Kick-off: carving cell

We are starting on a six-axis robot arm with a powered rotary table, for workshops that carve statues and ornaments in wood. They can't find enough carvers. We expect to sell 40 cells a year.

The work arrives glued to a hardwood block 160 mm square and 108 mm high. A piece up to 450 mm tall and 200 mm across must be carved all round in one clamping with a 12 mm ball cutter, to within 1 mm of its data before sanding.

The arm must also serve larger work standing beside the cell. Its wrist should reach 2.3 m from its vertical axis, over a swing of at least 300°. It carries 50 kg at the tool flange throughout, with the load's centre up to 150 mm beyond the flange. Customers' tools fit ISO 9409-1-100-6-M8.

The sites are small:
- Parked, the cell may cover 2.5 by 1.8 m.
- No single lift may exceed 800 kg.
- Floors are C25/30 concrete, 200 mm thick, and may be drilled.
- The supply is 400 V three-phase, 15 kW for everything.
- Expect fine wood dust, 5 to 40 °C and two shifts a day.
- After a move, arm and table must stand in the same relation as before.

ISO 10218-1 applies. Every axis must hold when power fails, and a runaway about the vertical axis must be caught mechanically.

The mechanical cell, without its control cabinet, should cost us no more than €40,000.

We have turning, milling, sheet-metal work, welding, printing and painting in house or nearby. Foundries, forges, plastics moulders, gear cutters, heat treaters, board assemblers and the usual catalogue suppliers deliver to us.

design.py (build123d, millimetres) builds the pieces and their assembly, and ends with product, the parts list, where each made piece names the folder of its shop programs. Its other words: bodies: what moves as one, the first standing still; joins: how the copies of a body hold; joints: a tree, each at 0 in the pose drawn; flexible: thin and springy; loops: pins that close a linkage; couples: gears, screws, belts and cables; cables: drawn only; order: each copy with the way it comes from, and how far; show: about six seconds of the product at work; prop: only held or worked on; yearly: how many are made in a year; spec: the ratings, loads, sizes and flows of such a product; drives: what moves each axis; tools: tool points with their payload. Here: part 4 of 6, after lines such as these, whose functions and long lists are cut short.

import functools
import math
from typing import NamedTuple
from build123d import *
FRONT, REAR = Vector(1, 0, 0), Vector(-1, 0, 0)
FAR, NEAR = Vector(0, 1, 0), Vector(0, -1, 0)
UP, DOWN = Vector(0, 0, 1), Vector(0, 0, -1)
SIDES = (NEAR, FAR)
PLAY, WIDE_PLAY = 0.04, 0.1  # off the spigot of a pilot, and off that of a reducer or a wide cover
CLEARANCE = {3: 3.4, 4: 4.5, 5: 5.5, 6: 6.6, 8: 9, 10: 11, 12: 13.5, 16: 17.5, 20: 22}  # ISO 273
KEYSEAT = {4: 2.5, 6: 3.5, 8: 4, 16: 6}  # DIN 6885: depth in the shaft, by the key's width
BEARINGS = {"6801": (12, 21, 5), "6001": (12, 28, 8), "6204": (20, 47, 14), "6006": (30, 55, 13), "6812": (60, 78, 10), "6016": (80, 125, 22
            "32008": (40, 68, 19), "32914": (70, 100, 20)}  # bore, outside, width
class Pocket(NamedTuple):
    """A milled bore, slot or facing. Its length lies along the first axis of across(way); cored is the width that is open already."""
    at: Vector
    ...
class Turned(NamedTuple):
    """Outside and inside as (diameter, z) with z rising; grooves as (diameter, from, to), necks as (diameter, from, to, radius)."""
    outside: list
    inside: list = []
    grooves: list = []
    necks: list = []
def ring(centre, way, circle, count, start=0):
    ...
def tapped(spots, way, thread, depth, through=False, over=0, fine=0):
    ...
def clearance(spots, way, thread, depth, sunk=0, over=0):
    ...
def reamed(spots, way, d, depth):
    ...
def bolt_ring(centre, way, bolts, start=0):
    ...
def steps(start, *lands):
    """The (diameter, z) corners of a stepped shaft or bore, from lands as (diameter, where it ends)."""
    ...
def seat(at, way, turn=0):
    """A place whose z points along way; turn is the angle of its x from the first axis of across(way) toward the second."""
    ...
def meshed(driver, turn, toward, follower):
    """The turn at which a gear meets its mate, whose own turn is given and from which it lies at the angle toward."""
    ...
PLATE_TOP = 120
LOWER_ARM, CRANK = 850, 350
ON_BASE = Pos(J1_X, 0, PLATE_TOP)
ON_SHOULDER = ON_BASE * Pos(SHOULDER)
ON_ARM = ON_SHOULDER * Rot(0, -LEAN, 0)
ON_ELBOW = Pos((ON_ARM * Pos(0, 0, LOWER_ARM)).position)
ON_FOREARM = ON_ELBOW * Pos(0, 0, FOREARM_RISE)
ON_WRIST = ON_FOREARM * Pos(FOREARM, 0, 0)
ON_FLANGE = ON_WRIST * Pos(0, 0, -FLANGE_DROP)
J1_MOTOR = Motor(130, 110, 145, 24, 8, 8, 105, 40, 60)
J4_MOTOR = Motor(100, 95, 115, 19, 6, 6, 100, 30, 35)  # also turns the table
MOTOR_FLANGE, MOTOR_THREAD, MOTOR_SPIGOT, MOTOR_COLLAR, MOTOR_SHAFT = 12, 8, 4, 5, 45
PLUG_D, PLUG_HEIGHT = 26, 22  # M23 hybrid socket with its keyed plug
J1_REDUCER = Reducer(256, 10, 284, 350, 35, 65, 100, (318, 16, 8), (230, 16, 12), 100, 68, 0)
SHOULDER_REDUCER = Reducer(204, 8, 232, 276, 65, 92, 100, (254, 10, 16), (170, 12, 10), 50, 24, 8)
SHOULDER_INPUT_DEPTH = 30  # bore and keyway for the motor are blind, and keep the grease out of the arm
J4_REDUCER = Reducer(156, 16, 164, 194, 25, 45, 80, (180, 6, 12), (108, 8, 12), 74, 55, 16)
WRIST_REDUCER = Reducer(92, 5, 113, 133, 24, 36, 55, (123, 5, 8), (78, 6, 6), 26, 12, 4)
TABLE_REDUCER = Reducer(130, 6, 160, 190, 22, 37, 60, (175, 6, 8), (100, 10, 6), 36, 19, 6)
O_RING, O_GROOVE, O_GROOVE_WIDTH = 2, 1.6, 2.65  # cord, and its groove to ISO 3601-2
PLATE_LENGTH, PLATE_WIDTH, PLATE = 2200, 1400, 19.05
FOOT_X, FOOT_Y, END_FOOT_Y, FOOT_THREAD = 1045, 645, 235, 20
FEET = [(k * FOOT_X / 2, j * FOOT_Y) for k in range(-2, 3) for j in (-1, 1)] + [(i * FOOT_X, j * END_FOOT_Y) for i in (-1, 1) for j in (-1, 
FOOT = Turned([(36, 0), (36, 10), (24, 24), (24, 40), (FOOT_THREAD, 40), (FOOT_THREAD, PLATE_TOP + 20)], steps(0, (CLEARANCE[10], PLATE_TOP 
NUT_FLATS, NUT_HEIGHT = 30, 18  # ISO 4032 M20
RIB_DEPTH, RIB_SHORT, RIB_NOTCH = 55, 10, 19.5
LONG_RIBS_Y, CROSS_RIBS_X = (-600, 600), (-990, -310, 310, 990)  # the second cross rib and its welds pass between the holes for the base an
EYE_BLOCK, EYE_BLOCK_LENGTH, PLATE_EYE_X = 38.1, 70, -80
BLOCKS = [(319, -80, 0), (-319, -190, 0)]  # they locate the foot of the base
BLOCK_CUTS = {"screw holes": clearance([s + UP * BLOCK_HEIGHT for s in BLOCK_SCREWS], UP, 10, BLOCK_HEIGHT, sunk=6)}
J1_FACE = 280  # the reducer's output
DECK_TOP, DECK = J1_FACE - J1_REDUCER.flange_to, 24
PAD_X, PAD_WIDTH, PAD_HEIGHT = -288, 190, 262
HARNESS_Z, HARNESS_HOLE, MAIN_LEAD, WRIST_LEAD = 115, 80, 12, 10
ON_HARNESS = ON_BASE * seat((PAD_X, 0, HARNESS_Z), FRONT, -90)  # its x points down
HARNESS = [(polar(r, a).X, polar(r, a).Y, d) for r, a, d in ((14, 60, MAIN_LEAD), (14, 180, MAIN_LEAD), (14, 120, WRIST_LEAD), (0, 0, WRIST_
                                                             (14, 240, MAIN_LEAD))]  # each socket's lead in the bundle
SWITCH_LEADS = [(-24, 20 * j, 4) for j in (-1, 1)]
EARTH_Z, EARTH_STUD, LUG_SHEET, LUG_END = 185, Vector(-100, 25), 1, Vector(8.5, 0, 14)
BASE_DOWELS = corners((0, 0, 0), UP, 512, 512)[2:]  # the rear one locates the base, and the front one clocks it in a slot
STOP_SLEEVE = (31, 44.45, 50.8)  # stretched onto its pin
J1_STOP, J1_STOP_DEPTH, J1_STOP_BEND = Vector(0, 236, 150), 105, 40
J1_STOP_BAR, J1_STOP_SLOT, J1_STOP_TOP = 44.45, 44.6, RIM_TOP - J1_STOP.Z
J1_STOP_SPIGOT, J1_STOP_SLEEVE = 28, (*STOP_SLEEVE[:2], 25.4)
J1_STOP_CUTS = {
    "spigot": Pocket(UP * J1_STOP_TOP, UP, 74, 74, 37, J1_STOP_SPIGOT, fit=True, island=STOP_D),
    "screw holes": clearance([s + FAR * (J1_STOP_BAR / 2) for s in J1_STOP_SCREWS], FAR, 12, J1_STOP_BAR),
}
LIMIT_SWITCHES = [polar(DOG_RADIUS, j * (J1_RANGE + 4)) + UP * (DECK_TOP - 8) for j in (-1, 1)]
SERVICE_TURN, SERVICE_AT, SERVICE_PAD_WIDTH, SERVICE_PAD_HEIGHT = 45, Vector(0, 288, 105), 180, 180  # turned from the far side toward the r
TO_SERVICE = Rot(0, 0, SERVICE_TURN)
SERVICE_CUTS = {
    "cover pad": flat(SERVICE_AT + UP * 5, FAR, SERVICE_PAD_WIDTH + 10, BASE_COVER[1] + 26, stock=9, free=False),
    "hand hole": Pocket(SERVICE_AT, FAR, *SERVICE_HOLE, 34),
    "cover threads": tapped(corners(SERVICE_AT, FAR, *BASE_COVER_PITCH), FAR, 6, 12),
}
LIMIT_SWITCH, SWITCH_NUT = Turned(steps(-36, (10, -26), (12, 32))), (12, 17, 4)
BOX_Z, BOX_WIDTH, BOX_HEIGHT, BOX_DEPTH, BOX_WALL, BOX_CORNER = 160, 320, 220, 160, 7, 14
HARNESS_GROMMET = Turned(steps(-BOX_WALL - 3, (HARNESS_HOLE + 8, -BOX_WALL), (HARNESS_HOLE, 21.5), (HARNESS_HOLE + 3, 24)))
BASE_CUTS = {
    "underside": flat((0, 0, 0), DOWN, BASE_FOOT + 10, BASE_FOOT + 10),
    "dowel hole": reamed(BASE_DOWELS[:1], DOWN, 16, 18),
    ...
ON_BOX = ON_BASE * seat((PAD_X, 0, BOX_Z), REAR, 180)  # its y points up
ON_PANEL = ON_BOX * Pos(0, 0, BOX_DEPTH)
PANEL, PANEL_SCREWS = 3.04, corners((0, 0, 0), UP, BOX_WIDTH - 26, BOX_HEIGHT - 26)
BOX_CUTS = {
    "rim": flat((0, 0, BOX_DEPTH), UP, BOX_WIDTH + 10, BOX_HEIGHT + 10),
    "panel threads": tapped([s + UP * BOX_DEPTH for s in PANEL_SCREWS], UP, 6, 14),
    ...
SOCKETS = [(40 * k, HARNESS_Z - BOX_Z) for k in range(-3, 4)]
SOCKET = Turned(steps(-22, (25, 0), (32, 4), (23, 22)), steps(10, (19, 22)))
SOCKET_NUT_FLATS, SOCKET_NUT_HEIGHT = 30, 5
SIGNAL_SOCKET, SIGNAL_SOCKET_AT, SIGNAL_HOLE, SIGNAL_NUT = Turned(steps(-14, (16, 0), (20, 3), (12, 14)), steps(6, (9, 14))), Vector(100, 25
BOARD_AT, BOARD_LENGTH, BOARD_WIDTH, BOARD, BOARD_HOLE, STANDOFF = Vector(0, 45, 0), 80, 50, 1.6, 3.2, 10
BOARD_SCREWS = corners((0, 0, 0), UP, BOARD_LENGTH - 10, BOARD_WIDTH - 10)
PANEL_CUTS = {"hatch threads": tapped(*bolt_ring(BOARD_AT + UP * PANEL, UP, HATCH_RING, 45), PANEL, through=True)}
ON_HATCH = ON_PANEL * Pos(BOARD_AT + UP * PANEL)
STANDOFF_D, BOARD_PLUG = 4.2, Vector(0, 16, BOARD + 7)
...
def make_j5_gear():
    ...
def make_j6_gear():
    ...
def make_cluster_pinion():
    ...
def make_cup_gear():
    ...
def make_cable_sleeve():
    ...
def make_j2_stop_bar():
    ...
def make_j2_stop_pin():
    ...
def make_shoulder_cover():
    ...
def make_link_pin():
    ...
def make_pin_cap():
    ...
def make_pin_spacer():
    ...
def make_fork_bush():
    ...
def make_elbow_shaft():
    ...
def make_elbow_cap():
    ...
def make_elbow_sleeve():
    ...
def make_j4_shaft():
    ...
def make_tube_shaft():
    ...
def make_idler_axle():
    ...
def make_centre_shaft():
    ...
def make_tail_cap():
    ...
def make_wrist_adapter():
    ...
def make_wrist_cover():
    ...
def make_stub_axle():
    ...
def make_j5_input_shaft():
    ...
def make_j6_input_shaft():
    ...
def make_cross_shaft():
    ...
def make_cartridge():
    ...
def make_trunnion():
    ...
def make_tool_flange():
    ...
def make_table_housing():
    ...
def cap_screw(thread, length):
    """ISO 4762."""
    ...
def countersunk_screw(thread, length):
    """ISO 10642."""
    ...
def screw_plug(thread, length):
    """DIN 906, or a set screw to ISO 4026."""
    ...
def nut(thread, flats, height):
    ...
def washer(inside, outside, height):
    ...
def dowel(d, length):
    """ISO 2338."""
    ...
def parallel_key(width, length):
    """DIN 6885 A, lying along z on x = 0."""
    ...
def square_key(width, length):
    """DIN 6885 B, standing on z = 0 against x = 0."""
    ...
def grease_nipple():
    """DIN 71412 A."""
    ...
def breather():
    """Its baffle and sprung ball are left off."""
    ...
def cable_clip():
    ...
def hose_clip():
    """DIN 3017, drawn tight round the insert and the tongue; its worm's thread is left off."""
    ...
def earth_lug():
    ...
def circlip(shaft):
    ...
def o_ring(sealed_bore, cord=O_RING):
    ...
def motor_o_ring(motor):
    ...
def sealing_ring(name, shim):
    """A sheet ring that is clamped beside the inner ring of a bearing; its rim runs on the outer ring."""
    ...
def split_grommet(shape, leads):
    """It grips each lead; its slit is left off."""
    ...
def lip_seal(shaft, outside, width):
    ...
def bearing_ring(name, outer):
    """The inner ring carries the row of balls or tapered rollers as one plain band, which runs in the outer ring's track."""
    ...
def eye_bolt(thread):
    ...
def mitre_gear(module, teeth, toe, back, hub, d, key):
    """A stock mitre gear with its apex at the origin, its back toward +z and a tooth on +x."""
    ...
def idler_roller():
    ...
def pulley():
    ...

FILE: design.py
def toothed_belt():
    with BuildPart() as part:
        with BuildSketch():
            SlotCenterToCenter(-CROSS_X, PULLEY_D + 2 * BELT_BACK)
            SlotCenterToCenter(-CROSS_X, PULLEY_D, mode=Mode.SUBTRACT)  # its teeth are left off
        extrude(amount=BELT_WIDTH / 2, both=True)
    return part.part


# ---------------------------------------------------------------- bought units
def motor_section(motor, z):
    """The square frame, notched for the heads of its screws."""
    notch = motor.square - motor.circle * math.sqrt(0.5) + 17
    with BuildSketch(Plane.XY.offset(z)) as sketch:
        Rectangle(motor.square, motor.square)
        with GridLocations(motor.square, motor.square, 2, 2):
            RectangleRounded(notch, notch, 8, mode=Mode.SUBTRACT)
        chamfer([v for v in sketch.vertices() if max(abs(v.X), abs(v.Y)) > motor.square / 2 - 0.1], 7)
    return sketch.sketch


@functools.cache
def motor_stator(motor):
    journal, magnets = motor.shaft + 6, motor.square / 2
    with BuildPart() as part:
        with BuildSketch():
            RectangleRounded(motor.square, motor.square, 8)
            with PolarLocations(motor.circle / 2, 4, 45):
                Circle(CLEARANCE[MOTOR_THREAD] / 2, mode=Mode.SUBTRACT)
        extrude(amount=-MOTOR_FLANGE)
        extrude(motor_section(motor, -MOTOR_FLANGE), MOTOR_FLANGE - motor.stator)
        turned(Turned(steps(-1, (motor.pilot - PLAY, MOTOR_SPIGOT))))
        room = steps(-motor.stator, (journal + 0.1, 12 - motor.stator), (magnets + 1, -20), (journal + 0.1, MOTOR_SPIGOT))
        revolved([(0, -motor.stator), *room, (0, MOTOR_SPIGOT)], mode=Mode.SUBTRACT)
    return part.part


@functools.cache
def motor_rotor(motor):
    journal, magnets, disc = motor.shaft + 6, motor.square / 2, -motor.stator - 12
    with BuildPart() as part:
        turned(Turned(steps(-motor.stator - motor.brake - 14, (9, disc), (0.6 * motor.square, disc + 4), (journal, 12.1 - motor.stator), (magnets, -20.1), (journal, MOTOR_COLLAR), (motor.shaft, MOTOR_SHAFT))))
        with Locations((motor.shaft / 2 - KEYSEAT[motor.key], 0, MOTOR_SHAFT - 18)):
            add(parallel_key(motor.key, 32))
        machined({"end thread": tapped([UP * MOTOR_SHAFT], UP, motor.end_thread, 19)})
    return part.part


@functools.cache
def motor_brake(motor):
    with BuildPart() as part:
        extrude(motor_section(motor, -motor.stator), -motor.brake)
        room = steps(-motor.stator - motor.brake, (12, -motor.stator - 12.2), (0.6 * motor.square + 2, -motor.stator - 7.8), (motor.shaft + 8, -motor.stator))
        revolved([(0, room[0][1]), *room, (0, -motor.stator)], mode=Mode.SUBTRACT)
    return part.part


def motor_plug(motor):
    """Where the lead leaves the plug."""
    return Vector(0.36 * motor.square + PLUG_HEIGHT, 0, -motor.stator - motor.brake - PLUG_D / 2 - 2)


@functools.cache
def motor_encoder(motor):
    start = Plane.XY.offset(-motor.stator - motor.brake)
    with BuildPart() as part:
        with BuildSketch(start):
            RectangleRounded(0.72 * motor.square, 0.72 * motor.square, 20)
        extrude(amount=-PLUG_D - 4, taper=4)
        fillet(part.faces().sort_by(Axis.Z)[0].edges(), 3)
        with BuildSketch(start):
            Circle(0.29 * motor.square)
        extrude(amount=-motor.encoder, taper=2)
        fillet(part.faces().sort_by(Axis.Z)[0].edges(), 4)
        with Locations(seat(motor_plug(motor), REAR)):
            Cylinder(PLUG_D / 2, PLUG_HEIGHT + 6, align=STANDING)
        with BuildSketch(start):
            Circle(22)
        extrude(amount=-20, mode=Mode.SUBTRACT)
    return part.part


def carrier_d(unit):
    return min(unit.output, unit.body - 22)


@functools.cache
def reducer_case(unit):
    inside, middle = carrier_d(unit) + 0.1, (unit.nose + unit.length) / 2
    grooves = [(unit.body - 2 * O_GROOVE, unit.flange_to + 2.5, unit.flange_to + 2.5 + O_GROOVE_WIDTH)] * (unit is SHOULDER_REDUCER)
    with BuildPart() as part:
        turned(Turned(steps(unit.nose, (unit.body - WIDE_PLAY, unit.flange_from), (unit.flange, unit.flange_to), (unit.body - WIDE_PLAY, unit.length)),
                      steps(unit.nose, (inside, middle - 12.05), (inside + 12, middle + 12.05), (inside, unit.length)), grooves))
        machined({"bolt holes": clearance(*bolt_ring(UP * unit.flange_to, UP, unit.case_ring), unit.flange_to - unit.flange_from)})
    return part.part


def reducer_carrier(unit, cuts):
    inside, middle = carrier_d(unit), (unit.nose + unit.length) / 2
    with BuildPart() as part:
        turned(Turned(steps(0, (unit.output - WIDE_PLAY, unit.nose - 0.5), (inside - 2, unit.nose + 2), (inside, middle - 12), (inside + 12, middle + 12), (inside, unit.length)),
                      steps(0, (unit.input + 0.1, middle - 6.05), (unit.input + 12.1, middle + 6.05), (unit.input + 0.1, unit.length))))
        machined(cuts)
    return part.part


@functools.cache
def reducer_input(unit, plain=()):
    """plain: the lands of its bore that lie beyond the end of the keyway."""
    middle, start = (unit.nose + unit.length) / 2, 4 if unit.key else J1_FACE - J1_INPUT_TOP
    bottom = unit.length - SHOULDER_INPUT_DEPTH if unit is SHOULDER_REDUCER else start
    inside = steps(bottom, *plain, (unit.bore, unit.length))
    with BuildPart() as part:
        turned(Turned(steps(start, (unit.input - PLAY, middle - 6), (unit.input + 12, middle + 6), (unit.input, unit.length)), inside))
        if unit.key:
            keyway(unit.bore, unit.key, inside[-2][1], unit.length)
        else:
            machined(J1_INPUT_CUTS)
    return part.part


def output_threads(unit, depth):
    return {"threads": tapped(*bolt_ring((0, 0, 0), DOWN, unit.output_ring), depth)}


def through_bolts(unit, sunk):
    return {"bolt holes": clearance(*bolt_ring(UP * unit.length, UP, unit.output_ring), unit.length, sunk=sunk)}


J1_INPUT_CUTS = {"threads": tapped(*bolt_ring(UP * (J1_FACE - J1_INPUT_TOP), DOWN, J1_GEAR_RING), 14)}
J1_CARRIER_CUTS, J4_CARRIER_CUTS = output_threads(J1_REDUCER, 30), through_bolts(J4_REDUCER, 9)
J6_CARRIER_CUTS, TABLE_CARRIER_CUTS = output_threads(WRIST_REDUCER, 12), output_threads(TABLE_REDUCER, 18)
SHOULDER_CARRIER_CUTS = through_bolts(SHOULDER_REDUCER, 13) | {"dowel hole": reamed([SHOULDER_DOWEL], DOWN, 10, 12)}
J5_CARRIER_CUTS = {"bolt holes": clearance([s + UP * WRIST_REDUCER.length for s in J5_BOLTS], UP, 6, WRIST_REDUCER.length, sunk=7)}


def spindle_stator():
    with BuildPart() as part:
        with BuildSketch(Plane.YZ.offset(SPINDLE_FROM)):
            RectangleRounded(SPINDLE_WIDTH, SPINDLE_HEIGHT, 6)
        extrude(amount=SPINDLE_TO - SPINDLE_FROM)
        with BuildSketch(Plane.XY.offset(SPINDLE_HEIGHT / 2)):
            with Locations(sum(SPINDLE_BOLTS, Vector()) / 4):
                RectangleRounded(138, 112, 4)
            with Locations(*SPINDLE_BOLTS):
                Circle(CLEARANCE[6] / 2, mode=Mode.SUBTRACT)
        extrude(amount=-SPINDLE_FOOT)
        nose = SPINDLE_FROM - SPINDLE_NOSE[1]
        revolved([(0, nose), (SPINDLE_NOSE[0] - 6, nose), (SPINDLE_NOSE[0], nose + 3), (SPINDLE_NOSE[0], SPINDLE_FROM), (0, SPINDLE_FROM)], ABOUT_X)
        revolved([(0, nose), *steps(nose, (COLLET_THREAD + 0.1, -100.1), (49, 0.1), (20.1, SPINDLE_TO)), (0, SPINDLE_TO)], ABOUT_X, Mode.SUBTRACT)
    return part.part


def spindle_fan():
    with BuildPart() as part:
        with BuildSketch(Plane.YZ.offset(SPINDLE_TO)):
            RectangleRounded(SPINDLE_WIDTH, SPINDLE_HEIGHT - 2, 8)
        extrude(amount=SPINDLE_FAN)
        with BuildSketch(Plane.YZ.offset(SPINDLE_TO + SPINDLE_FAN)):
            with GridLocations(0, 10, 1, 7):
                SlotOverall(58, 5)
        extrude(amount=-4, mode=Mode.SUBTRACT)
        with Locations((SPINDLE_TO + SPINDLE_FAN / 2, -12, -SPINDLE_HEIGHT / 2 - 9)):
            Box(SPINDLE_FAN, 50, 24)  # its angled plug
    return part.part


def spindle_rotor():
    with BuildPart() as part:
        turned(SPINDLE_ROTOR)
        with Locations((0, 0, SPINDLE_TIP + 22)), PolarLocations(SPINDLE_FLATS / 2 + 2, 2):
            Box(4, COLLET_THREAD, 11, mode=Mode.SUBTRACT)
    return part.part


def collet_nut():
    with BuildPart() as part:
        turned(COLLET_NUT)
        with Locations((0, 0, COLLET_NUT.outside[0][1])), PolarLocations(COLLET_NUT.outside[0][0] / 2, 6):
            Box(6, 4, 6, mode=Mode.SUBTRACT)  # for its spanner
    return part.part


def collet():
    """Slit from both ends, so that the nut closes it evenly on the shank."""
    with BuildPart() as part:
        revolved(COLLET)
        for z, turn in ((COLLET[0][1], 0), (COLLET[-1][1], 45)):
            with Locations((0, 0, z)), PolarLocations(0, 2, turn, 180):
                Box(COLLET_THREAD, 0.8, 56, mode=Mode.SUBTRACT)
    return part.part


def ball_cutter():
    with BuildPart() as part:
        revolved([(0, CUTTER_FROM), (CUTTER_D, CUTTER_FROM), (CUTTER_D, CUTTER_TO), (0, CUTTER_TO)], ABOUT_X)
        fillet(part.edges().sort_by(Axis.X)[0], CUTTER_D / 2 - 0.5)
        with Locations(*[(CUTTER_FROM, j * 5, j * 4) for j in (-1, 1)]):
            Box(40, 8, 8, mode=Mode.SUBTRACT)  # two straight flutes
    return part.part


def jaw_section(play, top):
    with BuildSketch(Plane.YZ) as sketch:
        with Locations((0, CHUCK_HEIGHT - 2 * JAW_SLOT)):
            Rectangle(JAW_WIDTH + play, top - CHUCK_HEIGHT + 2 * JAW_SLOT, align=(Align.CENTER, Align.MIN))
            Rectangle(JAW_WIDTH + 12 + play, JAW_SLOT + play, align=(Align.CENTER, Align.MIN))
    return sketch.sketch


def chuck_body():
    with BuildPart() as part:
        turned(Turned([(CHUCK_D, 0), (CHUCK_D, CHUCK_HEIGHT - 4), (CHUCK_D - 8, CHUCK_HEIGHT)], steps(0, (CHUCK_BORE, CHUCK_HEIGHT))))
        for turn in (0, 90):
            extrude(Rot(0, 0, turn) * jaw_section(0.1, JAW_TOP), CHUCK_D, both=True, mode=Mode.SUBTRACT)
        machined({"bolt holes": CHUCK_HOLES})
    return part.part


JAW_THREADS = tapped([(s.X + BLANK / 2, 0, JAW_TOP) for s in SOFT_JAW_CUTS["screw holes"].spots], UP, 10, 18)


def master_jaw():
    with BuildPart() as part:
        extrude(Pos(BLANK / 2 + 4, 0, 0) * jaw_section(0, JAW_TOP), JAW_END - BLANK / 2 - 4)
        machined({"threads": JAW_THREADS})
    return part.part


def jaw_screw():
    """What stands out of the jaw: collar and square for the chuck key."""
    with BuildPart() as part:
        turned(Turned(steps(0, (30, 12))))
        Box(17, 17, 28, align=STANDING)
    return part.part


def work_block():
    with BuildPart() as part:
        Box(BLANK + 0.06, BLANK + 0.06, BLANK_HEIGHT, align=STANDING)  # the jaws bite into the wood
        with Locations((0, 0, BLANK_HEIGHT)):
            Hole(TENON_D / 2, TENON_LENGTH + 1)
    return part.part


def statue():
    with BuildPart() as part:
        for z, x, half_width, half_depth in STATUE_ROWS:
            with BuildSketch(Plane.XY.offset(z)):
                with Locations((x, 0)):
                    Ellipse(half_width, half_depth)
        loft(ruled=True)
        Cylinder(TENON_D / 2, TENON_LENGTH, align=HANGING)
        for centre, radii in STATUE_FORMS:
            with BuildPart(mode=Mode.PRIVATE) as form:
                with BuildSketch(Plane.XZ):
                    Ellipse(radii[0], radii[1])
                    split(bisect_by=Plane.YZ)
                revolve(axis=Axis.Z)
            with Locations(Location(centre, radii[2])):
                add(form.part)
    return part.part


# ---------------------------------------------------------------- places
def mouths(place, cuts, *titles):
    """The places of what is screwed into these holes."""
    return [place * pointing(spot, cuts[title].way) for title in titles for spot in cuts[title].spots]


AT_J1_REDUCER = ON_BASE * seat(UP * J1_FACE, DOWN)
AT_J1_GEAR = ON_BASE * seat(UP * (J1_INPUT_TOP - PILOT), UP)
AT_LIMIT_SWITCHES = [ON_BASE * Pos(spot) for spot in LIMIT_SWITCHES]
AT_J1_STOP, AT_FRONT_STOP, AT_REAR_STOP = ON_BASE * Pos(J1_STOP), ON_BASE * seat(STOP_BOSS, FAR), ON_BASE * seat(REAR_STOP, FAR)
AT_STOP_SLEEVES = [AT_REAR_STOP * Pos(0, 0, J2_STOP_PIN.outside[0][1]), *(AT_FRONT_STOP * Pos(0, 0, ARM_ROWS[0][3] + k * (STOP_SLEEVE[2] + 1)) for k in range(3))]
AT_SLEEVE = ON_BASE * Pos(0, 0, TURRET_FLOOR_TOP)
AT_HARNESS_BRACKET = AT_SLEEVE * Pos(0, 0, SLEEVE_ENDS[1])
AT_HARNESS_CLAMP = AT_HARNESS_BRACKET * STAY_LEG * Pos(0, CLAMPED_RADIUS, STAY_LENGTH - INSERT_LENGTH / 2)
AT_J3_REDUCER, AT_J2_REDUCER = AT_SHOULDER_REDUCERS = [ON_SHOULDER * seat(side * SHOULDER_FACE, side) for side in SIDES]
AT_J2_CARRIER = ON_ARM * seat(FAR * SHOULDER_FACE, FAR)
AT_SHOULDER_COVERS = [place * Pos(0, 0, SHOULDER_REDUCER.flange_to) for place in AT_SHOULDER_REDUCERS]
AT_J4_REDUCER = ON_FOREARM * seat(FRONT * J4_FACE, REAR)
AT_J5_REDUCER = ON_WRIST * seat(NEAR * J5_FACE, NEAR)
AT_J6_REDUCER = ON_WRIST * seat(DOWN * J6_FACE, UP)
AT_TABLE_REDUCER = ON_PEDESTAL_TOP * seat(UP * TABLE_FACE, DOWN)

# The turn of each shaft is that at which its gear's teeth lie in the gaps of its mate.
TUBE_TURN, CENTRE_TURN, J4_SHAFT_TURN = 180, 0, 90
CLUSTER_TURN = 180 + 180 / LARGE_MITRE[1]
CUP_TURN = meshed(CLUSTER_TEETH, CLUSTER_TURN, 0, CUP_TEETH)
J4_IDLER_TURN = meshed(J4_GEAR_TEETH, J4_SHAFT_TURN, 90, J4_IDLER_TEETH)
AT_IDLER_AXLE, AT_J4_IDLER = (ON_ELBOW * seat(UP * J4_IDLER_AT.Z, FRONT, turn) for turn in (0, J4_IDLER_TURN))
AT_AXLE_WASHER = ON_ELBOW * seat(J4_IDLER_AT, REAR)
AT_J4_SHAFT, AT_TUBE, AT_CENTRE = (ON_FOREARM * seat((0, 0, 0), FRONT, turn) for turn in (J4_SHAFT_TURN, TUBE_TURN, CENTRE_TURN))
AT_CLUSTER = ON_WRIST * seat(FRONT * CROSS_X, NEAR, CLUSTER_TURN)
AT_STUB = ON_WRIST * seat(FRONT * CROSS_X, NEAR)
AT_CUP = ON_WRIST * seat((0, 0, 0), NEAR, CUP_TURN)
AT_CROSS_SHAFTS = [ON_WRIST * seat(FRONT * CROSS_X, FAR, 180 + 180 / SMALL_MITRE[1]), ON_WRIST * seat((0, 0, 0), FAR, 270)]
AT_J6_INPUT = ON_WRIST * seat((0, 0, 0), DOWN)
AT_MITRES = {LARGE_MITRE: [AT_TUBE * seat(UP * MITRE_APEX, DOWN), AT_CLUSTER], SMALL_MITRE: [AT_CENTRE * seat(UP * MITRE_APEX, DOWN), *AT_CROSS_SHAFTS, AT_J6_INPUT]}
AT_SET_SCREWS = [place * seat((-d / 2 - SET_SCREW[1], 0, back - 5), REAR) for (_, _, _, back, _, d, _), places in AT_MITRES.items() for place in places]
AT_PULLEYS = [shaft * Pos(0, 0, PULLEY_Y) for shaft in AT_CROSS_SHAFTS]
AT_SET_SCREWS += [place * seat((-PULLEY_THREAD[2] / 2 - SET_SCREW[1], 0, PULLEY_WIDTH / 2), REAR) for place in AT_PULLEYS]
AT_MOTORS = {  # the stator's x points to its plug
    "J1": ON_BASE * seat(J1_MOTOR_AT, DOWN, 180),
    "J2": AT_SHOULDER_COVERS[1] * seat(UP * SHOULDER_COVER_TOP, DOWN, 180),
    "J3": AT_SHOULDER_COVERS[0] * seat(UP * SHOULDER_COVER_TOP, DOWN, 180),
    "J4": ON_ELBOW * seat(J4_MOTOR_AT, FRONT),
    "J5": ON_ELBOW * seat(WRIST_MOTORS_AT[0], FRONT, 270),
    "J6": ON_ELBOW * seat(WRIST_MOTORS_AT[1], FRONT, 270),
    "Table": ON_PEDESTAL_TOP * seat(UP * TABLE_MOTOR_Z, UP),
}
AT_ROTORS = AT_MOTORS | {
    "J1": ON_BASE * seat(J1_MOTOR_AT, DOWN, meshed(J1_GEAR_TEETH, 0, J1_MOTOR_ANGLE, J1_PINION_TEETH)),
    "J4": ON_ELBOW * seat(J4_MOTOR_AT, FRONT, meshed(J4_IDLER_TEETH, J4_IDLER_TURN, 90, J4_PINION_TEETH)),
    "J5": ON_ELBOW * seat(WRIST_MOTORS_AT[0], FRONT, meshed(WRIST_GEAR_TEETH, TUBE_TURN, WRIST_MOTOR_ANGLES[0], J5_PINION_TEETH)),
    "J6": ON_ELBOW * seat(WRIST_MOTORS_AT[1], FRONT, meshed(WRIST_GEAR_TEETH, CENTRE_TURN, WRIST_MOTOR_ANGLES[1], J6_PINION_TEETH)),
}
AT_PINIONS = {axis: AT_ROTORS[axis] * Pos(0, 0, MOTOR_COLLAR) for axis in ("J1", "J4", "J5", "J6")}
AT_PINS = [ON_LINK * seat(NEAR * (LINK_FORK_WIDTH / 2), FAR), ON_ELBOW * seat(LEVER_PIN_AT, FAR)]
AT_PIN_BEARINGS = [ON_LINK * seat(side * (EYE_WIDTH / 2) + UP * z, -side) for z in (0, LOWER_ARM) for side in SIDES]
AT_ELBOW_SHAFT = ON_ELBOW * seat((0, 0, 0), FAR, 90)
AT_ELBOW_BEARINGS = [ON_ELBOW * seat(side * FORK_OUTSIDE, -side) for side in SIDES]
AT_ELBOW_CAPS = [AT_ELBOW_SHAFT * seat(DOWN * LEVER_OUTSIDE, DOWN), AT_ELBOW_SHAFT * Pos(0, 0, FORK_OUTSIDE + SHIM)]
AT_TAIL_CAP = ON_FOREARM * seat(FRONT * HOUSING_REAR, REAR)
AT_ADAPTER = ON_WRIST * seat(FRONT * ADAPTER_X, FRONT)
AT_WRIST_COVER = ON_WRIST * seat(NEAR * DRUM_FACE, NEAR)
AT_CARTRIDGE, AT_TRUNNION = (ON_WRIST * seat(FRONT * x, FAR) for x in (CROSS_X, 0))
AT_BELT_COVER = AT_TRUNNION * Pos(0, 0, BELT_CHEEK_FACE)
AT_IDLER = ON_WRIST * seat(IDLER_SCREW + DOWN * IDLER_THROW, FAR, 90)
AT_BOARD = ON_HATCH * seat(UP * (PANEL - STANDOFF), DOWN)
AT_SIGNAL_SOCKET = ON_PANEL * Pos(SIGNAL_SOCKET_AT + UP * PANEL)
AT_HAND_COVER = ON_COLUMN * seat(HAND_HOLE, FAR)
AT_SOCKETS = [*(ON_PANEL * Pos(x, y, PANEL) for x, y in SOCKETS), AT_HAND_COVER * Pos(0, 0, PANEL)]
AT_EARTH_LUGS = [ON_BASE * seat((PAD_X, 0, EARTH_Z), REAR), ON_PANEL * seat(EARTH_STUD, DOWN)]
AT_SOFT_JAWS = [place * Pos(BLANK / 2, 0, JAW_TOP) for place in ON_JAWS]
AT_EYE_BLOCKS = [seat(Vector(PLATE_EYE_X, 0, PLATE_TOP - PLATE - EYE_BLOCK / 2) + side * (PLATE_WIDTH / 2 - EYE_BLOCK_LENGTH), side) for side in SIDES]
AT_EYES = [*(place * Pos(0, 0, EYE_BLOCK_LENGTH) for place in AT_EYE_BLOCKS),
           *(ON_BASE * Pos(x, j * y, z) * Rot(0, 0, turn) for (x, y, z), j, turn in ((REAR_EYE, -1, 0), (REAR_EYE, 1, -35), (FRONT_EYE, -1, 40), (FRONT_EYE, 1, 100)))]
AT_BUFFERS = [mouth for place, cuts in ((ON_ARM, ARM_CUTS), (ON_ELBOW, HOUSING_CUTS), (ON_SHOULDER, CRANK_CUTS), (ON_BASE, TURRET_CUTS)) for mouth in mouths(place, cuts, "buffer thread")]
AT_CLIPS = [mouths(ON_ELBOW, HOUSING_CUTS, "clip thread")[0] * Rot(0, 0, -45), *mouths(ON_FOREARM, FOREARM_CUTS, "clip threads"),
            mouths(AT_BELT_COVER, BELT_COVER_CUTS, "clip thread")[0] * Rot(0, 0, 180), mouths(ON_FLANGE, BRACKET_CUTS, "clip thread")[0] * Rot(0, 0, -90)]

AT_GREASE_PLUGS = [*(cover * Pos(spot) for cover in AT_SHOULDER_COVERS for spot in GREASE_PORTS), *mouths(ON_BASE, TURRET_CUTS, "grease ports"),
                   *(mouth for place, cuts in ((ON_WRIST, WRIST_CUTS), (ON_WRIST, TILT_CUTS), (ON_PEDESTAL_TOP, TABLE_HOUSING_CUTS)) for mouth in mouths(place, cuts, "grease inlet", "grease outlet"))]
AT_OIL_PLUGS = mouths(ON_ELBOW, HOUSING_CUTS, "oil level port", "oil drain port")
AT_NIPPLES = mouths(ON_SHOULDER, CRANK_CUTS, "grease port") + mouths(ON_LINK, LINK_CUTS, "grease port") + mouths(ON_ARM, ARM_CUTS, "grease ports")
AT_BEARINGS = {
    "6016": [ON_SHOULDER * seat(NEAR * ARM_HUB_NEAR, FAR), AT_J4_SHAFT * Pos(0, 0, J4_BEARING_X)],
    "32008": AT_PIN_BEARINGS,
    "32914": AT_ELBOW_BEARINGS,
    "6006": [AT_TUBE * Pos(0, 0, x) for x in (TUBE_REAR_BEARING_X, TUBE_BEARING_X)],
    "6801": [AT_TUBE * Pos(0, 0, TUBE_END - 5), *(AT_STUB * Pos(0, 0, y) for y in CLUSTER_BEARINGS)],
    "6001": [AT_CENTRE * Pos(0, 0, TAIL_BEARING_X), AT_WRIST_COVER * Pos(0, 0, 3), *(shaft * Pos(0, 0, y) for shaft in AT_CROSS_SHAFTS for y in CROSS_BEARINGS),
             *(AT_IDLER_AXLE * Pos(0, 0, x) for x in J4_IDLER_BEARINGS)],
    "6812": [AT_TRUNNION * Pos(0, 0, BELT_CHEEK_FACE - BEARINGS["6812"][2])],
    "6204": [AT_J6_INPUT * Pos(0, 0, J6_BEARING_TOP)],
}
KEYED = [("J4 shaft-1", AT_J4_SHAFT, J4_SHAFT_CUTS), ("Tube shaft-1", AT_TUBE, TUBE_SHAFT_CUTS), ("Centre shaft-1", AT_CENTRE, CENTRE_SHAFT_CUTS),
         ("Cluster pinion-1", AT_CLUSTER, CLUSTER_CUTS), ("J5 input shaft-1", AT_CUP, J5_INPUT_KEYSEAT), ("Cross shaft-1", AT_CROSS_SHAFTS[0], CROSS_SHAFT_CUTS),
         ("Cross shaft-2", AT_CROSS_SHAFTS[1], CROSS_SHAFT_CUTS), ("J6 input shaft-1", AT_J6_INPUT, J6_INPUT_CUTS)]
KEYS = {}  # by size: the shaft and the place of each key
for shaft, place, cuts in KEYED:
    for cut in cuts.values():
        if isinstance(cut, Pocket):
            KEYS.setdefault((cut.length, cut.width), []).append((shaft, place * Pos(cut.at - FRONT * cut.depth)))


def heads(places, holes, lift=None):
    """The places of screws whose heads bear in the holes' counterbores, or by lift above their mouths."""
    lift = -holes.sunk if lift is None else lift
    return [place * seat(spot + holes.way * lift, holes.way) for place in (places if isinstance(places, list) else [places]) for spot in holes.spots]


LARGE_MOTORS, SMALL_MOTORS = ("J1", "J2", "J3"), ("J4", "J5", "J6", "Table")
MOTOR_SCREWS = {"Motor screw": (*LARGE_MOTORS, "Table"), "Wrist motor screw": ("J4", "J5", "J6")}  # into iron and steel; into aluminium


def motor_screws(name):
    return [AT_MOTORS[axis] * seat(spot, DOWN) for axis in MOTOR_SCREWS[name] for spot in ring(DOWN * MOTOR_FLANGE, DOWN, (J1_MOTOR if axis in LARGE_MOTORS else J4_MOTOR).circle, 4, 45)]


def case_flange(unit):
    return unit.flange_to - unit.flange_from


# Every screw is set with medium threadlocker, which also seals the threads that run through into a grease room.
# The flanges of grease rooms that have no O-ring get anaerobic sealant, as do both faces of the J4 reducer, which shut the oil bath; neither film is drawn
SCREWS = {  # ISO 4762, class 12.9: thread, length, places
    "Base bolt": (20, 35, heads(ON_BASE, BASE_CUTS["bolt holes"])),
    "Block screw": (10, 35, heads([ON_BASE * Pos(b) for b in BLOCKS], BLOCK_CUTS["screw holes"])),
    "Stop pin screw": (12, 65, heads(AT_J1_STOP, J1_STOP_CUTS["screw holes"])),
    "Base cover screw": (6, 12, heads(ON_BASE * TO_SERVICE, SERVICE_CUTS["cover threads"], PANEL)),
    "Box screw": (8, 20, heads(ON_BASE, BASE_CUTS["box threads"], BOX_WALL)),
    "Panel screw": (6, 12, heads(ON_BOX, BOX_CUTS["panel threads"], PANEL)),
    "Hatch screw": (4, 8, heads(ON_PANEL, PANEL_CUTS["hatch threads"], PANEL)),
    "Earth screw": (6, 10, [AT_EARTH_LUGS[0] * Pos(0, 0, LUG_SHEET)]),
    "Earth stud": (6, 20, [AT_EARTH_LUGS[1] * Pos(0, 0, LUG_SHEET)]),  # its free end takes the earth lead from the cabinet
    "Board screw": (3, 6, [AT_BOARD * Pos(s + UP * BOARD) for s in BOARD_SCREWS]),
    "J1 case bolt": (16, 55, heads(ON_BASE, BASE_CUTS["reducer threads"], case_flange(J1_REDUCER))),
    "J1 output bolt": (16, 90, heads(ON_BASE, TURRET_CUTS["J1 bolt holes"])),
    "Centre gear screw": (6, 25, heads(AT_J1_GEAR, J1_GEAR_CUTS["screw holes"])),
    "Sleeve screw": (4, 16, heads(AT_SLEEVE, SLEEVE_CUTS["screw holes"], STAY_SHEET)),
    "J1 pinion screw": (8, 20, [AT_PINIONS["J1"] * Pos(0, 0, PINION_LENGTH + SHAFT_WASHERS[8][2])]),
    "Pinion screw": (6, 16, [AT_PINIONS[axis] * Pos(0, 0, PINION_LENGTH + SHAFT_WASHERS[6][2]) for axis in ("J4", "J5", "J6")]),
    "Axle screw": (6, 20, [AT_AXLE_WASHER * Pos(0, 0, SHAFT_WASHERS[6][2])]),
    "Motor screw": (MOTOR_THREAD, 20, motor_screws("Motor screw")),
    "Wrist motor screw": (MOTOR_THREAD, 25, motor_screws("Wrist motor screw")),
    "Shoulder case bolt": (10, 60, heads(AT_SHOULDER_COVERS, SHOULDER_COVER_CUTS["bolt holes"])),
    "Shoulder output bolt": (12, 110, heads([AT_J3_REDUCER, AT_J2_CARRIER], SHOULDER_CARRIER_CUTS["bolt holes"])),
    "Pin screw": (12, 25, [pin * Pos(0, 0, LINK_FORK_WIDTH + PIN_CAP_HEIGHT) for pin in AT_PINS]),
    "Elbow cap screw": (8, 20, heads(AT_ELBOW_CAPS, ELBOW_CAP_CUTS["screw holes"])),
    "Tail cap screw": (4, 12, heads(AT_TAIL_CAP, TAIL_CAP_CUTS["screw holes"])),
    "J4 case screw": (6, 35, heads(ON_ELBOW, HOUSING_CUTS["J4 threads"], case_flange(J4_REDUCER))),
    "Forearm screw": (8, 90, heads(AT_J4_REDUCER, J4_CARRIER_CUTS["bolt holes"])),
    "Clip screw": (6, 12, [clip * Pos(0, 0, CLIP) for clip in AT_CLIPS]),
    "Adapter screw": (6, 25, heads(AT_ADAPTER, ADAPTER_CUTS["bolt holes"])),
    "Clamp ring screw": (4, 12, heads(AT_ADAPTER, ADAPTER_CUTS["clamp threads"], CLAMP_NIP + PANEL)),
    "Wrist screw": (6, 25, heads(AT_ADAPTER, ADAPTER_CUTS["wrist threads"], WRIST_FLANGE)),
    "Stub screw": (5, 12, [AT_STUB * seat(UP * (STUB_END - STUB_WASHER[2]), DOWN)]),
    "Stub flange screw": (4, 10, heads(AT_STUB, STUB_CUTS["screw holes"])),
    "Idler screw": (5, 22, heads(AT_IDLER, IDLER_CUTS["screw hole"])),
    "J5 case screw": (5, 22, heads(ON_WRIST, WRIST_CUTS["reducer threads"], case_flange(WRIST_REDUCER))),
    "J5 output screw": (6, 60, heads(AT_J5_REDUCER, J5_CARRIER_CUTS["bolt holes"])),
    "Wrist cover screw": (4, 12, heads(AT_WRIST_COVER, WRIST_COVER_CUTS["screw holes"])),
    "Trunnion screw": (4, 25, heads(AT_TRUNNION, TRUNNION_CUTS["screw holes"])),
    "Belt cover screw": (4, 25, heads(AT_BELT_COVER, BELT_COVER_CUTS["front screw holes"]) + heads(AT_BELT_COVER, BELT_COVER_CUTS["rear screw holes"])),
    "J6 case screw": (5, 22, heads(ON_WRIST, TILT_CUTS["J6 threads"], case_flange(WRIST_REDUCER))),
    "Flange screw": (6, 20, heads(ON_FLANGE, TOOL_FLANGE_CUTS["screw holes"])),
    "Bracket screw": (8, 14, heads(ON_FLANGE, BRACKET_CUTS["screw holes"])),
    "Spindle screw": (6, 16, [ON_FLANGE * seat(s + DOWN * (BRACKET_HEIGHT + SPINDLE_FOOT), DOWN) for s in SPINDLE_BOLTS]),
    "Pedestal bolt": (12, 35, heads(ON_PEDESTAL, PEDESTAL_FOOT_CUTS["bolt holes"])),
    "Hand hole screw": (6, 12, heads(ON_COLUMN, COLUMN_CUTS["cover threads"], PANEL)),
    "Table housing bolt": (10, 40, heads(ON_PEDESTAL_TOP, TABLE_HOUSING_CUTS["bolt holes"])),
    "Table case screw": (6, 25, heads(ON_PEDESTAL_TOP, TABLE_HOUSING_CUTS["reducer threads"], case_flange(TABLE_REDUCER))),
    "Faceplate bolt": (10, 20, heads(ON_FACEPLATE, FACEPLATE_CUTS["bolt holes"])),
    "Chuck bolt": (10, 80, heads(ON_CHUCK, CHUCK_HOLES)),
    "Soft jaw screw": (10, 30, heads(AT_SOFT_JAWS, SOFT_JAW_CUTS["screw holes"])),
}


def screws(name):
    thread, length, places = SCREWS[name]
    return each(places, cap_screw(thread, length))


def each(places, piece):
    return [place * piece for place in places]


def keys(width, length):
    return each([place for _, place in KEYS[width, length]], parallel_key(width, length))


def rings(name, outer):
    return each(AT_BEARINGS[name], bearing_ring(name, outer))


if __name__ == "__main__":
    rib_z = PLATE_TOP - PLATE - RIB_DEPTH / 2
    groove_middle = O_GROOVE_WIDTH / 2
    assembly = Compound(children=[
        Pos(0, 0, PLATE_TOP) * make_floor_plate(),  # Floor plate-1
        *each([seat((0, y, rib_z), NEAR) for y in LONG_RIBS_Y], make_long_rib()),  # Long rib
        *each([seat((x, 0, rib_z), REAR) for x in CROSS_RIBS_X], make_cross_rib()),  # Cross rib
        *each(AT_EYE_BLOCKS, make_eye_block()),  # Eye block
        *each([Pos(x, y, 0) for x, y in FEET], lathe_piece(FOOT)),  # Levelling foot
        *each([Pos(x, y, PLATE_TOP) for x, y in FEET], nut(FOOT_THREAD, NUT_FLATS, NUT_HEIGHT)),  # Foot nut
        *each(AT_EYES, eye_bolt(20)),  # Lifting eye
        *each([ON_BASE * Pos(b) for b in BLOCKS], make_locating_block()),  # Locating block
        ON_BASE * make_base(),  # Base-1
        *each([ON_BASE * Pos(s + DOWN * 16) for s in BASE_DOWELS], dowel(16, 32)),  # Base dowel
        *each(AT_BUFFERS, lathe_piece(BUFFER)),  # Buffer
        *each(AT_LIMIT_SWITCHES, lathe_piece(LIMIT_SWITCH)),  # Limit switch
        *each([place * Pos(0, 0, 8 - DECK - SWITCH_NUT[2]) for place in AT_LIMIT_SWITCHES], nut(*SWITCH_NUT)),  # Switch nut
        ON_BASE * TO_SERVICE * seat(SERVICE_AT, FAR) * make_base_cover(),  # Base cover-1
        ON_BOX * make_connector_box(),  # Connector box-1
        ON_PANEL * make_connector_panel(),  # Connector panel-1
        *each(AT_SOCKETS, lathe_piece(SOCKET)),  # Hybrid socket
        *each([s * Pos(0, 0, -PANEL - SOCKET_NUT_HEIGHT) for s in AT_SOCKETS], nut(25, SOCKET_NUT_FLATS, SOCKET_NUT_HEIGHT)),  # Socket nut
        AT_SIGNAL_SOCKET * lathe_piece(SIGNAL_SOCKET),  # Signal socket-1
        AT_SIGNAL_SOCKET * Pos(0, 0, -PANEL - SIGNAL_NUT[2]) * nut(*SIGNAL_NUT),  # Signal socket nut-1
        ON_HATCH * make_cell_hatch(),  # Cell hatch-1
        *each([ON_HATCH * seat(s + UP * PANEL, DOWN) for s in BOARD_SCREWS], washer(3, STANDOFF_D, STANDOFF)),  # Standoff
        AT_BOARD * make_backup_board(),  # Backup board-1
        AT_J1_REDUCER * reducer_case(J1_REDUCER),  # J1 reducer case-1
        AT_J1_REDUCER * reducer_carrier(J1_REDUCER, J1_CARRIER_CUTS),  # J1 reducer carrier-1
        AT_J1_REDUCER * reducer_input(J1_REDUCER),  # J1 reducer input-1
        AT_J1_GEAR * make_j1_centre_gear(),  # J1 centre gear-1
        AT_J1_GEAR * Pos(0, 0, PILOT) * lip_seal(*SLEEVE_SEAL),  # Sleeve seal-1
        AT_PINIONS["J1"] * make_j1_pinion(),  # J1 pinion-1
        AT_PINIONS["J1"] * Pos(0, 0, PINION_LENGTH) * washer(*SHAFT_WASHERS[8]),  # J1 pinion washer-1
        ON_BASE * make_turret(),  # Turret-1
        AT_J1_STOP * make_j1_stop_pin(),  # J1 stop pin-1
        AT_J1_STOP * Pos(0, 0, J1_STOP_TOP - J1_STOP_SPIGOT) * washer(*J1_STOP_SLEEVE),  # J1 stop sleeve-1
        AT_FRONT_STOP * make_j2_stop_bar(),  # J2 stop bar-1
        AT_REAR_STOP * make_j2_stop_pin(),  # J2 stop pin-1
        *each(AT_STOP_SLEEVES, washer(*STOP_SLEEVE)),  # Stop sleeve
        AT_SLEEVE * make_cable_sleeve(),  # Cable sleeve-1
        *each([AT_SLEEVE * seat(UP * z, way) for z, way in zip(SLEEVE_ENDS, (DOWN, UP))], lathe_piece(SLEEVE_BUSH)),  # Sleeve bush
        AT_HARNESS_BRACKET * make_harness_bracket(),  # Harness bracket-1
        AT_HARNESS_CLAMP * split_grommet(HARNESS_INSERT, HARNESS),  # Harness insert-1
        AT_HARNESS_CLAMP * hose_clip(),  # Harness clip-1
        *each([ON_BASE * seat(MOTOR_LEAD_HOLE + side * (TURRET_FRAME_WIDTH / 2), side) for side in SIDES], split_grommet(GROMMET, [(0, 0, MAIN_LEAD)])),  # Grommet

        *each([ON_ARM * place for place in ARM_WINDOWS], split_grommet(ARM_GROMMET, [(y, 0, WRIST_LEAD) for y in LANES])),  # Arm grommet
        ON_HARNESS * split_grommet(HARNESS_GROMMET, HARNESS + SWITCH_LEADS),  # Harness grommet-1
        *each(AT_EARTH_LUGS, earth_lug()),  # Earth lug
        ON_PANEL * Pos(EARTH_STUD + UP * PANEL) * nut(6, 10, 5.2),  # Earth nut-1
        AT_J2_REDUCER * reducer_case(SHOULDER_REDUCER),  # J2 reducer case-1
        AT_J2_CARRIER * reducer_carrier(SHOULDER_REDUCER, SHOULDER_CARRIER_CUTS),  # J2 reducer carrier-1
        AT_J2_REDUCER * Rot(0, 0, 180) * reducer_input(SHOULDER_REDUCER),  # J2 reducer input-1
        AT_J3_REDUCER * reducer_case(SHOULDER_REDUCER),  # J3 reducer case-1
        AT_J3_REDUCER * reducer_carrier(SHOULDER_REDUCER, SHOULDER_CARRIER_CUTS),  # J3 reducer carrier-1
        AT_J3_REDUCER * Rot(0, 0, 180) * reducer_input(SHOULDER_REDUCER),  # J3 reducer input-1
        *each([place * Pos(SHOULDER_DOWEL + DOWN * 12) for place in (AT_J3_REDUCER, AT_J2_CARRIER)], dowel(10, 24)),  # Shoulder dowel
        *each(AT_SHOULDER_COVERS, make_shoulder_cover()),  # Shoulder cover
        *each([cover * Pos(0, 0, 2.5 + groove_middle) for cover in AT_SHOULDER_COVERS], o_ring(SHOULDER_REDUCER.body)),  # Shoulder O-ring
        *each(AT_GREASE_PLUGS, screw_plug(10, 8)),  # Grease plug
        *each(AT_OIL_PLUGS, screw_plug(10, 8)),  # Oil plug
        *each(AT_NIPPLES, grease_nipple()),  # Grease nipple
        *each([AT_MOTORS[axis] for axis in LARGE_MOTORS], motor_o_ring(J1_MOTOR)),  # Large motor O-ring
        *each([AT_MOTORS[axis] for axis in SMALL_MOTORS], motor_o_ring(J4_MOTOR)),  # Small motor O-ring
        ON_ARM * make_lower_arm(),  # Lower arm-1
        ON_SHOULDER * make_crank(),  # Crank-1
        ON_LINK * make_link(),  # Link-1
        ON_ELBOW * make_lever(),  # Lever-1
        *each(AT_PINS, make_link_pin()),  # Link pin
        *each([pin * Pos(0, 0, LINK_FORK_WIDTH) for pin in AT_PINS], make_pin_cap()),  # Pin cap
        *each([place * Pos(0, 0, -SEAL_SHEET - FORK_BUSH_LENGTH) for place in AT_PIN_BEARINGS[:2]], make_fork_bush()),  # Fork bush
        *each([place * Pos(0, 0, -SHIM) for place in AT_PIN_BEARINGS[2:]], washer(*PIN_SHIM)),  # Pin shim
        *each([place * Pos(0, 0, PIN_BEARING_WIDTH) for place in AT_PIN_BEARINGS[::2]], make_pin_spacer()),  # Pin spacer
        *each(AT_PIN_BEARINGS, sealing_ring("32008", PIN_SHIM)),  # Pin Nilos ring
        *each(AT_ELBOW_BEARINGS, sealing_ring("32914", ELBOW_SHIM)),  # Elbow Nilos ring
        AT_ELBOW_SHAFT * make_elbow_shaft(),  # Elbow shaft-1
        *each(AT_ELBOW_CAPS, make_elbow_cap()),  # Elbow cap
        AT_ELBOW_SHAFT * make_elbow_sleeve(),  # Elbow sleeve-1
        *each([place * Pos(0, 0, -SHIM) for place in AT_ELBOW_BEARINGS], washer(*ELBOW_SHIM)),  # Elbow shim
        *each([ON_ELBOW * seat(side * (FORK_INSIDE + 2), side) for side in SIDES], lip_seal(*ELBOW_SEAL)),  # Elbow seal
        ON_ELBOW * make_elbow_housing(),  # Elbow housing-1
        ON_ELBOW * seat(GEAR_PLUG_AT, FRONT) * screw_plug(24, 12),  # Gear room plug-1
        ON_ELBOW * Pos(BREATHER_AT) * breather(),  # Breather-1
        AT_TAIL_CAP * make_tail_cap(),  # Tail cap-1
        AT_PINIONS["J4"] * make_j4_pinion(),  # J4 pinion-1
        AT_PINIONS["J5"] * make_j5_pinion(),  # J5 pinion-1
        AT_PINIONS["J6"] * make_j6_pinion(),  # J6 pinion-1
        *each([AT_PINIONS[axis] * Pos(0, 0, PINION_LENGTH) for axis in ("J4", "J5", "J6")], washer(*SHAFT_WASHERS[6])),  # Pinion washer
        AT_J4_IDLER * make_j4_idler(),  # J4 idler-1
        AT_IDLER_AXLE * make_idler_axle(),  # Idler axle-1
        AT_AXLE_WASHER * washer(*SHAFT_WASHERS[6]),  # Axle washer-1
        AT_J4_SHAFT * make_j4_shaft(),  # J4 shaft-1
        AT_J4_REDUCER * Rot(0, 0, J4_CASE_TURN) * reducer_case(J4_REDUCER),  # J4 reducer case-1
        AT_J4_REDUCER * reducer_carrier(J4_REDUCER, J4_CARRIER_CUTS),  # J4 reducer carrier-1
        ON_FOREARM * seat(FRONT * J4_FACE, REAR, J4_SHAFT_TURN) * reducer_input(J4_REDUCER, J4_PLAIN_BORE),  # J4 reducer input-1
        AT_J4_SHAFT * Pos(0, 0, J4_NOSE_GROOVE + groove_middle) * o_ring(J4_NOSE_D),  # J4 shaft O-ring-1
        ON_FOREARM * make_forearm(),  # Forearm-1
        *each(AT_CLIPS, cable_clip()),  # Cable clip
        AT_TUBE * make_tube_shaft(),  # Tube shaft-1
        AT_TUBE * Pos(0, 0, J5_GEAR_X) * make_j5_gear(),  # J5 gear-1
        AT_TUBE * Pos(0, 0, J5_GEAR_X + (GLAND_WASHER[2] + GLAND_DEPTH) / 2) * o_ring(GLAND_D, GLAND_CORD),  # J5 gear O-ring-1
        AT_TUBE * Pos(0, 0, J5_GEAR_X) * washer(*GLAND_WASHER),  # Gland washer-1
        AT_J4_SHAFT * seat(UP * (J4_SHAFT_X + TUBE_SEAL[2]), DOWN) * lip_seal(*TUBE_SEAL),  # Tube seal-1
        AT_TUBE * seat(UP * (TUBE_X + CENTRE_SEAL[2]), DOWN) * lip_seal(*CENTRE_SEAL),  # Centre seal-1
        *each([AT_TUBE * Pos(0, 0, x) for x in STEADY_BUSHES_X], washer(*STEADY_BUSH)),  # Steady bush
        AT_TUBE * Pos(0, 0, J5_GEAR_X - CIRCLIPS[30][2]) * circlip(30),  # Tube circlip-1
        AT_CENTRE * make_centre_shaft(),  # Centre shaft-1
        AT_CENTRE * Pos(0, 0, J6_GEAR_X) * make_j6_gear(),  # J6 gear-1
        *each([AT_CENTRE * Pos(0, 0, J6_CIRCLIP_X - CIRCLIPS[12][2]), AT_IDLER_AXLE * Pos(0, 0, J4_IDLER_TEETH.end)], circlip(12)),  # Small circlip
        AT_ADAPTER * make_wrist_adapter(),  # Wrist adapter-1
        AT_ADAPTER * Pos(0, 0, CLAMP_FACE) * make_clamp_ring(),  # Clamp ring-1
        AT_ADAPTER * Pos(0, 0, ADAPTER.grooves[0][1] + groove_middle) * o_ring(WRIST_SPIGOT),  # Adapter O-ring-1
        ON_WRIST * make_wrist_body(),  # Wrist body-1
        *each(AT_MITRES[LARGE_MITRE], mitre_gear(*LARGE_MITRE)),  # Large mitre gear
        *each(AT_MITRES[SMALL_MITRE], mitre_gear(*SMALL_MITRE)),  # Small mitre gear
        *each(AT_SET_SCREWS, screw_plug(*SET_SCREW)),  # Set screw
        AT_STUB * make_stub_axle(),  # Stub axle-1
        AT_STUB * Pos(0, 0, STUB_END - STUB_WASHER[2]) * washer(*STUB_WASHER),  # Stub washer-1
        AT_CLUSTER * make_cluster_pinion(),  # Cluster pinion-1
        AT_CUP * make_cup_gear(),  # Cup gear-1
        AT_CUP * make_j5_input_shaft(),  # J5 input shaft-1
        AT_CUP * Pos(CUP_GEAR.inside[-1][0] / 2 - KEYSEAT[CUP_KEY[0]], 0, CUP_GEAR.inside[-2][1]) * square_key(*CUP_KEY),  # Cup gear key-1
        AT_CUP * Pos(0, 0, CUP_HUB_END) * washer(*KEY_WASHER),  # Key washer-1
        AT_CUP * Pos(0, 0, CUP_HUB_END + KEY_WASHER[2]) * washer(*SHAFT_SHIM, 1),  # Input shaft shim-1
        AT_J5_REDUCER * reducer_case(WRIST_REDUCER),  # J5 reducer case-1
        AT_J5_REDUCER * reducer_carrier(WRIST_REDUCER, J5_CARRIER_CUTS),  # J5 reducer carrier-1
        AT_CUP * Pos(0, 0, J5_FACE) * reducer_input(WRIST_REDUCER),  # J5 reducer input-1
        AT_WRIST_COVER * make_wrist_cover(),  # Wrist cover-1
        AT_WRIST_COVER * Pos(0, 0, WRIST_COVER.grooves[0][1] + groove_middle) * o_ring(DRUM_BORE),  # Wrist cover O-ring-1
        AT_CARTRIDGE * make_cartridge(),  # Cartridge-1
        AT_TRUNNION * make_trunnion(),  # Trunnion-1
        *each(AT_CROSS_SHAFTS, make_cross_shaft()),  # Cross shaft
        AT_CARTRIDGE * Pos(0, 0, CARTRIDGE.grooves[0][1] + groove_middle) * o_ring(CARTRIDGE_D),  # Cartridge O-ring-1
        AT_TRUNNION * Pos(0, 0, TRUNNION.grooves[0][1] + groove_middle) * o_ring(TRUNNION_NOSE),  # Trunnion O-ring-1
        *each([shaft * Pos(0, 0, y - 1) for shaft in AT_CROSS_SHAFTS for y in (CROSS_BEARINGS[0], PULLEY_Y)], washer(*SHAFT_SHIM, 1)),  # Cross shaft shim
        AT_CENTRE * Pos(0, 0, TUBE_END) * washer(*MITRE_SHIM, 1),  # Mitre shim-1
        AT_IDLER * lathe_piece(IDLER_HUB, IDLER_CUTS),  # Idler hub-1
        AT_IDLER * idler_roller(),  # Idler roller-1
        *each(AT_PULLEYS, pulley()),  # Pulley
        AT_TRUNNION * Pos(CROSS_X / 2, 0, PULLEY_Y + PULLEY_WIDTH / 2) * toothed_belt(),  # Toothed belt-1
        AT_BELT_COVER * make_belt_cover(),  # Belt cover-1
        ON_WRIST * make_tilting_housing(),  # Tilting housing-1
        AT_J6_INPUT * make_j6_input_shaft(),  # J6 input shaft-1
        AT_J6_REDUCER * reducer_case(WRIST_REDUCER),  # J6 reducer case-1
        AT_J6_REDUCER * reducer_carrier(WRIST_REDUCER, J6_CARRIER_CUTS),  # J6 reducer carrier-1
        AT_J6_REDUCER * reducer_input(WRIST_REDUCER),  # J6 reducer input-1
        ON_FLANGE * make_tool_flange(),  # Tool flange-1
        ON_FLANGE * Pos(TOOL_DOWEL + DOWN * 8) * dowel(8, 16),  # Tool dowel-1
        ON_FLANGE * make_spindle_bracket(),  # Spindle bracket-1
        ON_SPINDLE * spindle_stator(),  # Spindle stator-1
        ON_SPINDLE * spindle_fan(),  # Spindle end cap-1
        ON_SPINDLE * ABOUT_X * spindle_rotor(),  # Spindle rotor-1
        ON_SPINDLE * ABOUT_X * collet(),  # Collet-1
        ON_SPINDLE * ABOUT_X * collet_nut(),  # Collet nut-1
        ON_SPINDLE * ball_cutter(),  # Cutter-1
        ON_PEDESTAL * make_pedestal_foot(),  # Pedestal foot-1
        ON_COLUMN * make_pedestal_column(),  # Pedestal column-1
        AT_HAND_COVER * make_hand_hole_cover(),  # Hand hole cover-1
        ON_PEDESTAL_TOP * make_pedestal_top(),  # Pedestal top-1
        *each([ON_PEDESTAL * Pos(s + UP * PLATE) for s in PEDESTAL_SCREWS], countersunk_screw(12, 35)),  # Pedestal screw
        *each([ON_PEDESTAL * Pos(s + DOWN * 17) for s in PEDESTAL_DOWELS], lathe_piece(PEDESTAL_DOWEL, PEDESTAL_DOWEL_CUTS)),  # Pedestal dowel
        *each([ON_PEDESTAL_TOP * Pos(s) * Rot(0, 0, 20) for s in PEDESTAL_EYES], eye_bolt(8)),  # Pedestal eye
        ON_PEDESTAL_TOP * make_table_housing(),  # Table housing-1
        AT_TABLE_REDUCER * reducer_case(TABLE_REDUCER),  # Table reducer case-1
        AT_TABLE_REDUCER * reducer_carrier(TABLE_REDUCER, TABLE_CARRIER_CUTS),  # Table reducer carrier-1
        AT_TABLE_REDUCER * reducer_input(TABLE_REDUCER),  # Table reducer input-1
        ON_FACEPLATE * make_faceplate(),  # Faceplate-1
        ON_FACEPLATE * Pos(0, 0, -SKIRT_HEIGHT) * make_dust_skirt(),  # Dust skirt-1
        ON_CHUCK * chuck_body(),  # Chuck body-1
        *each(ON_JAWS, master_jaw()),  # Master jaw
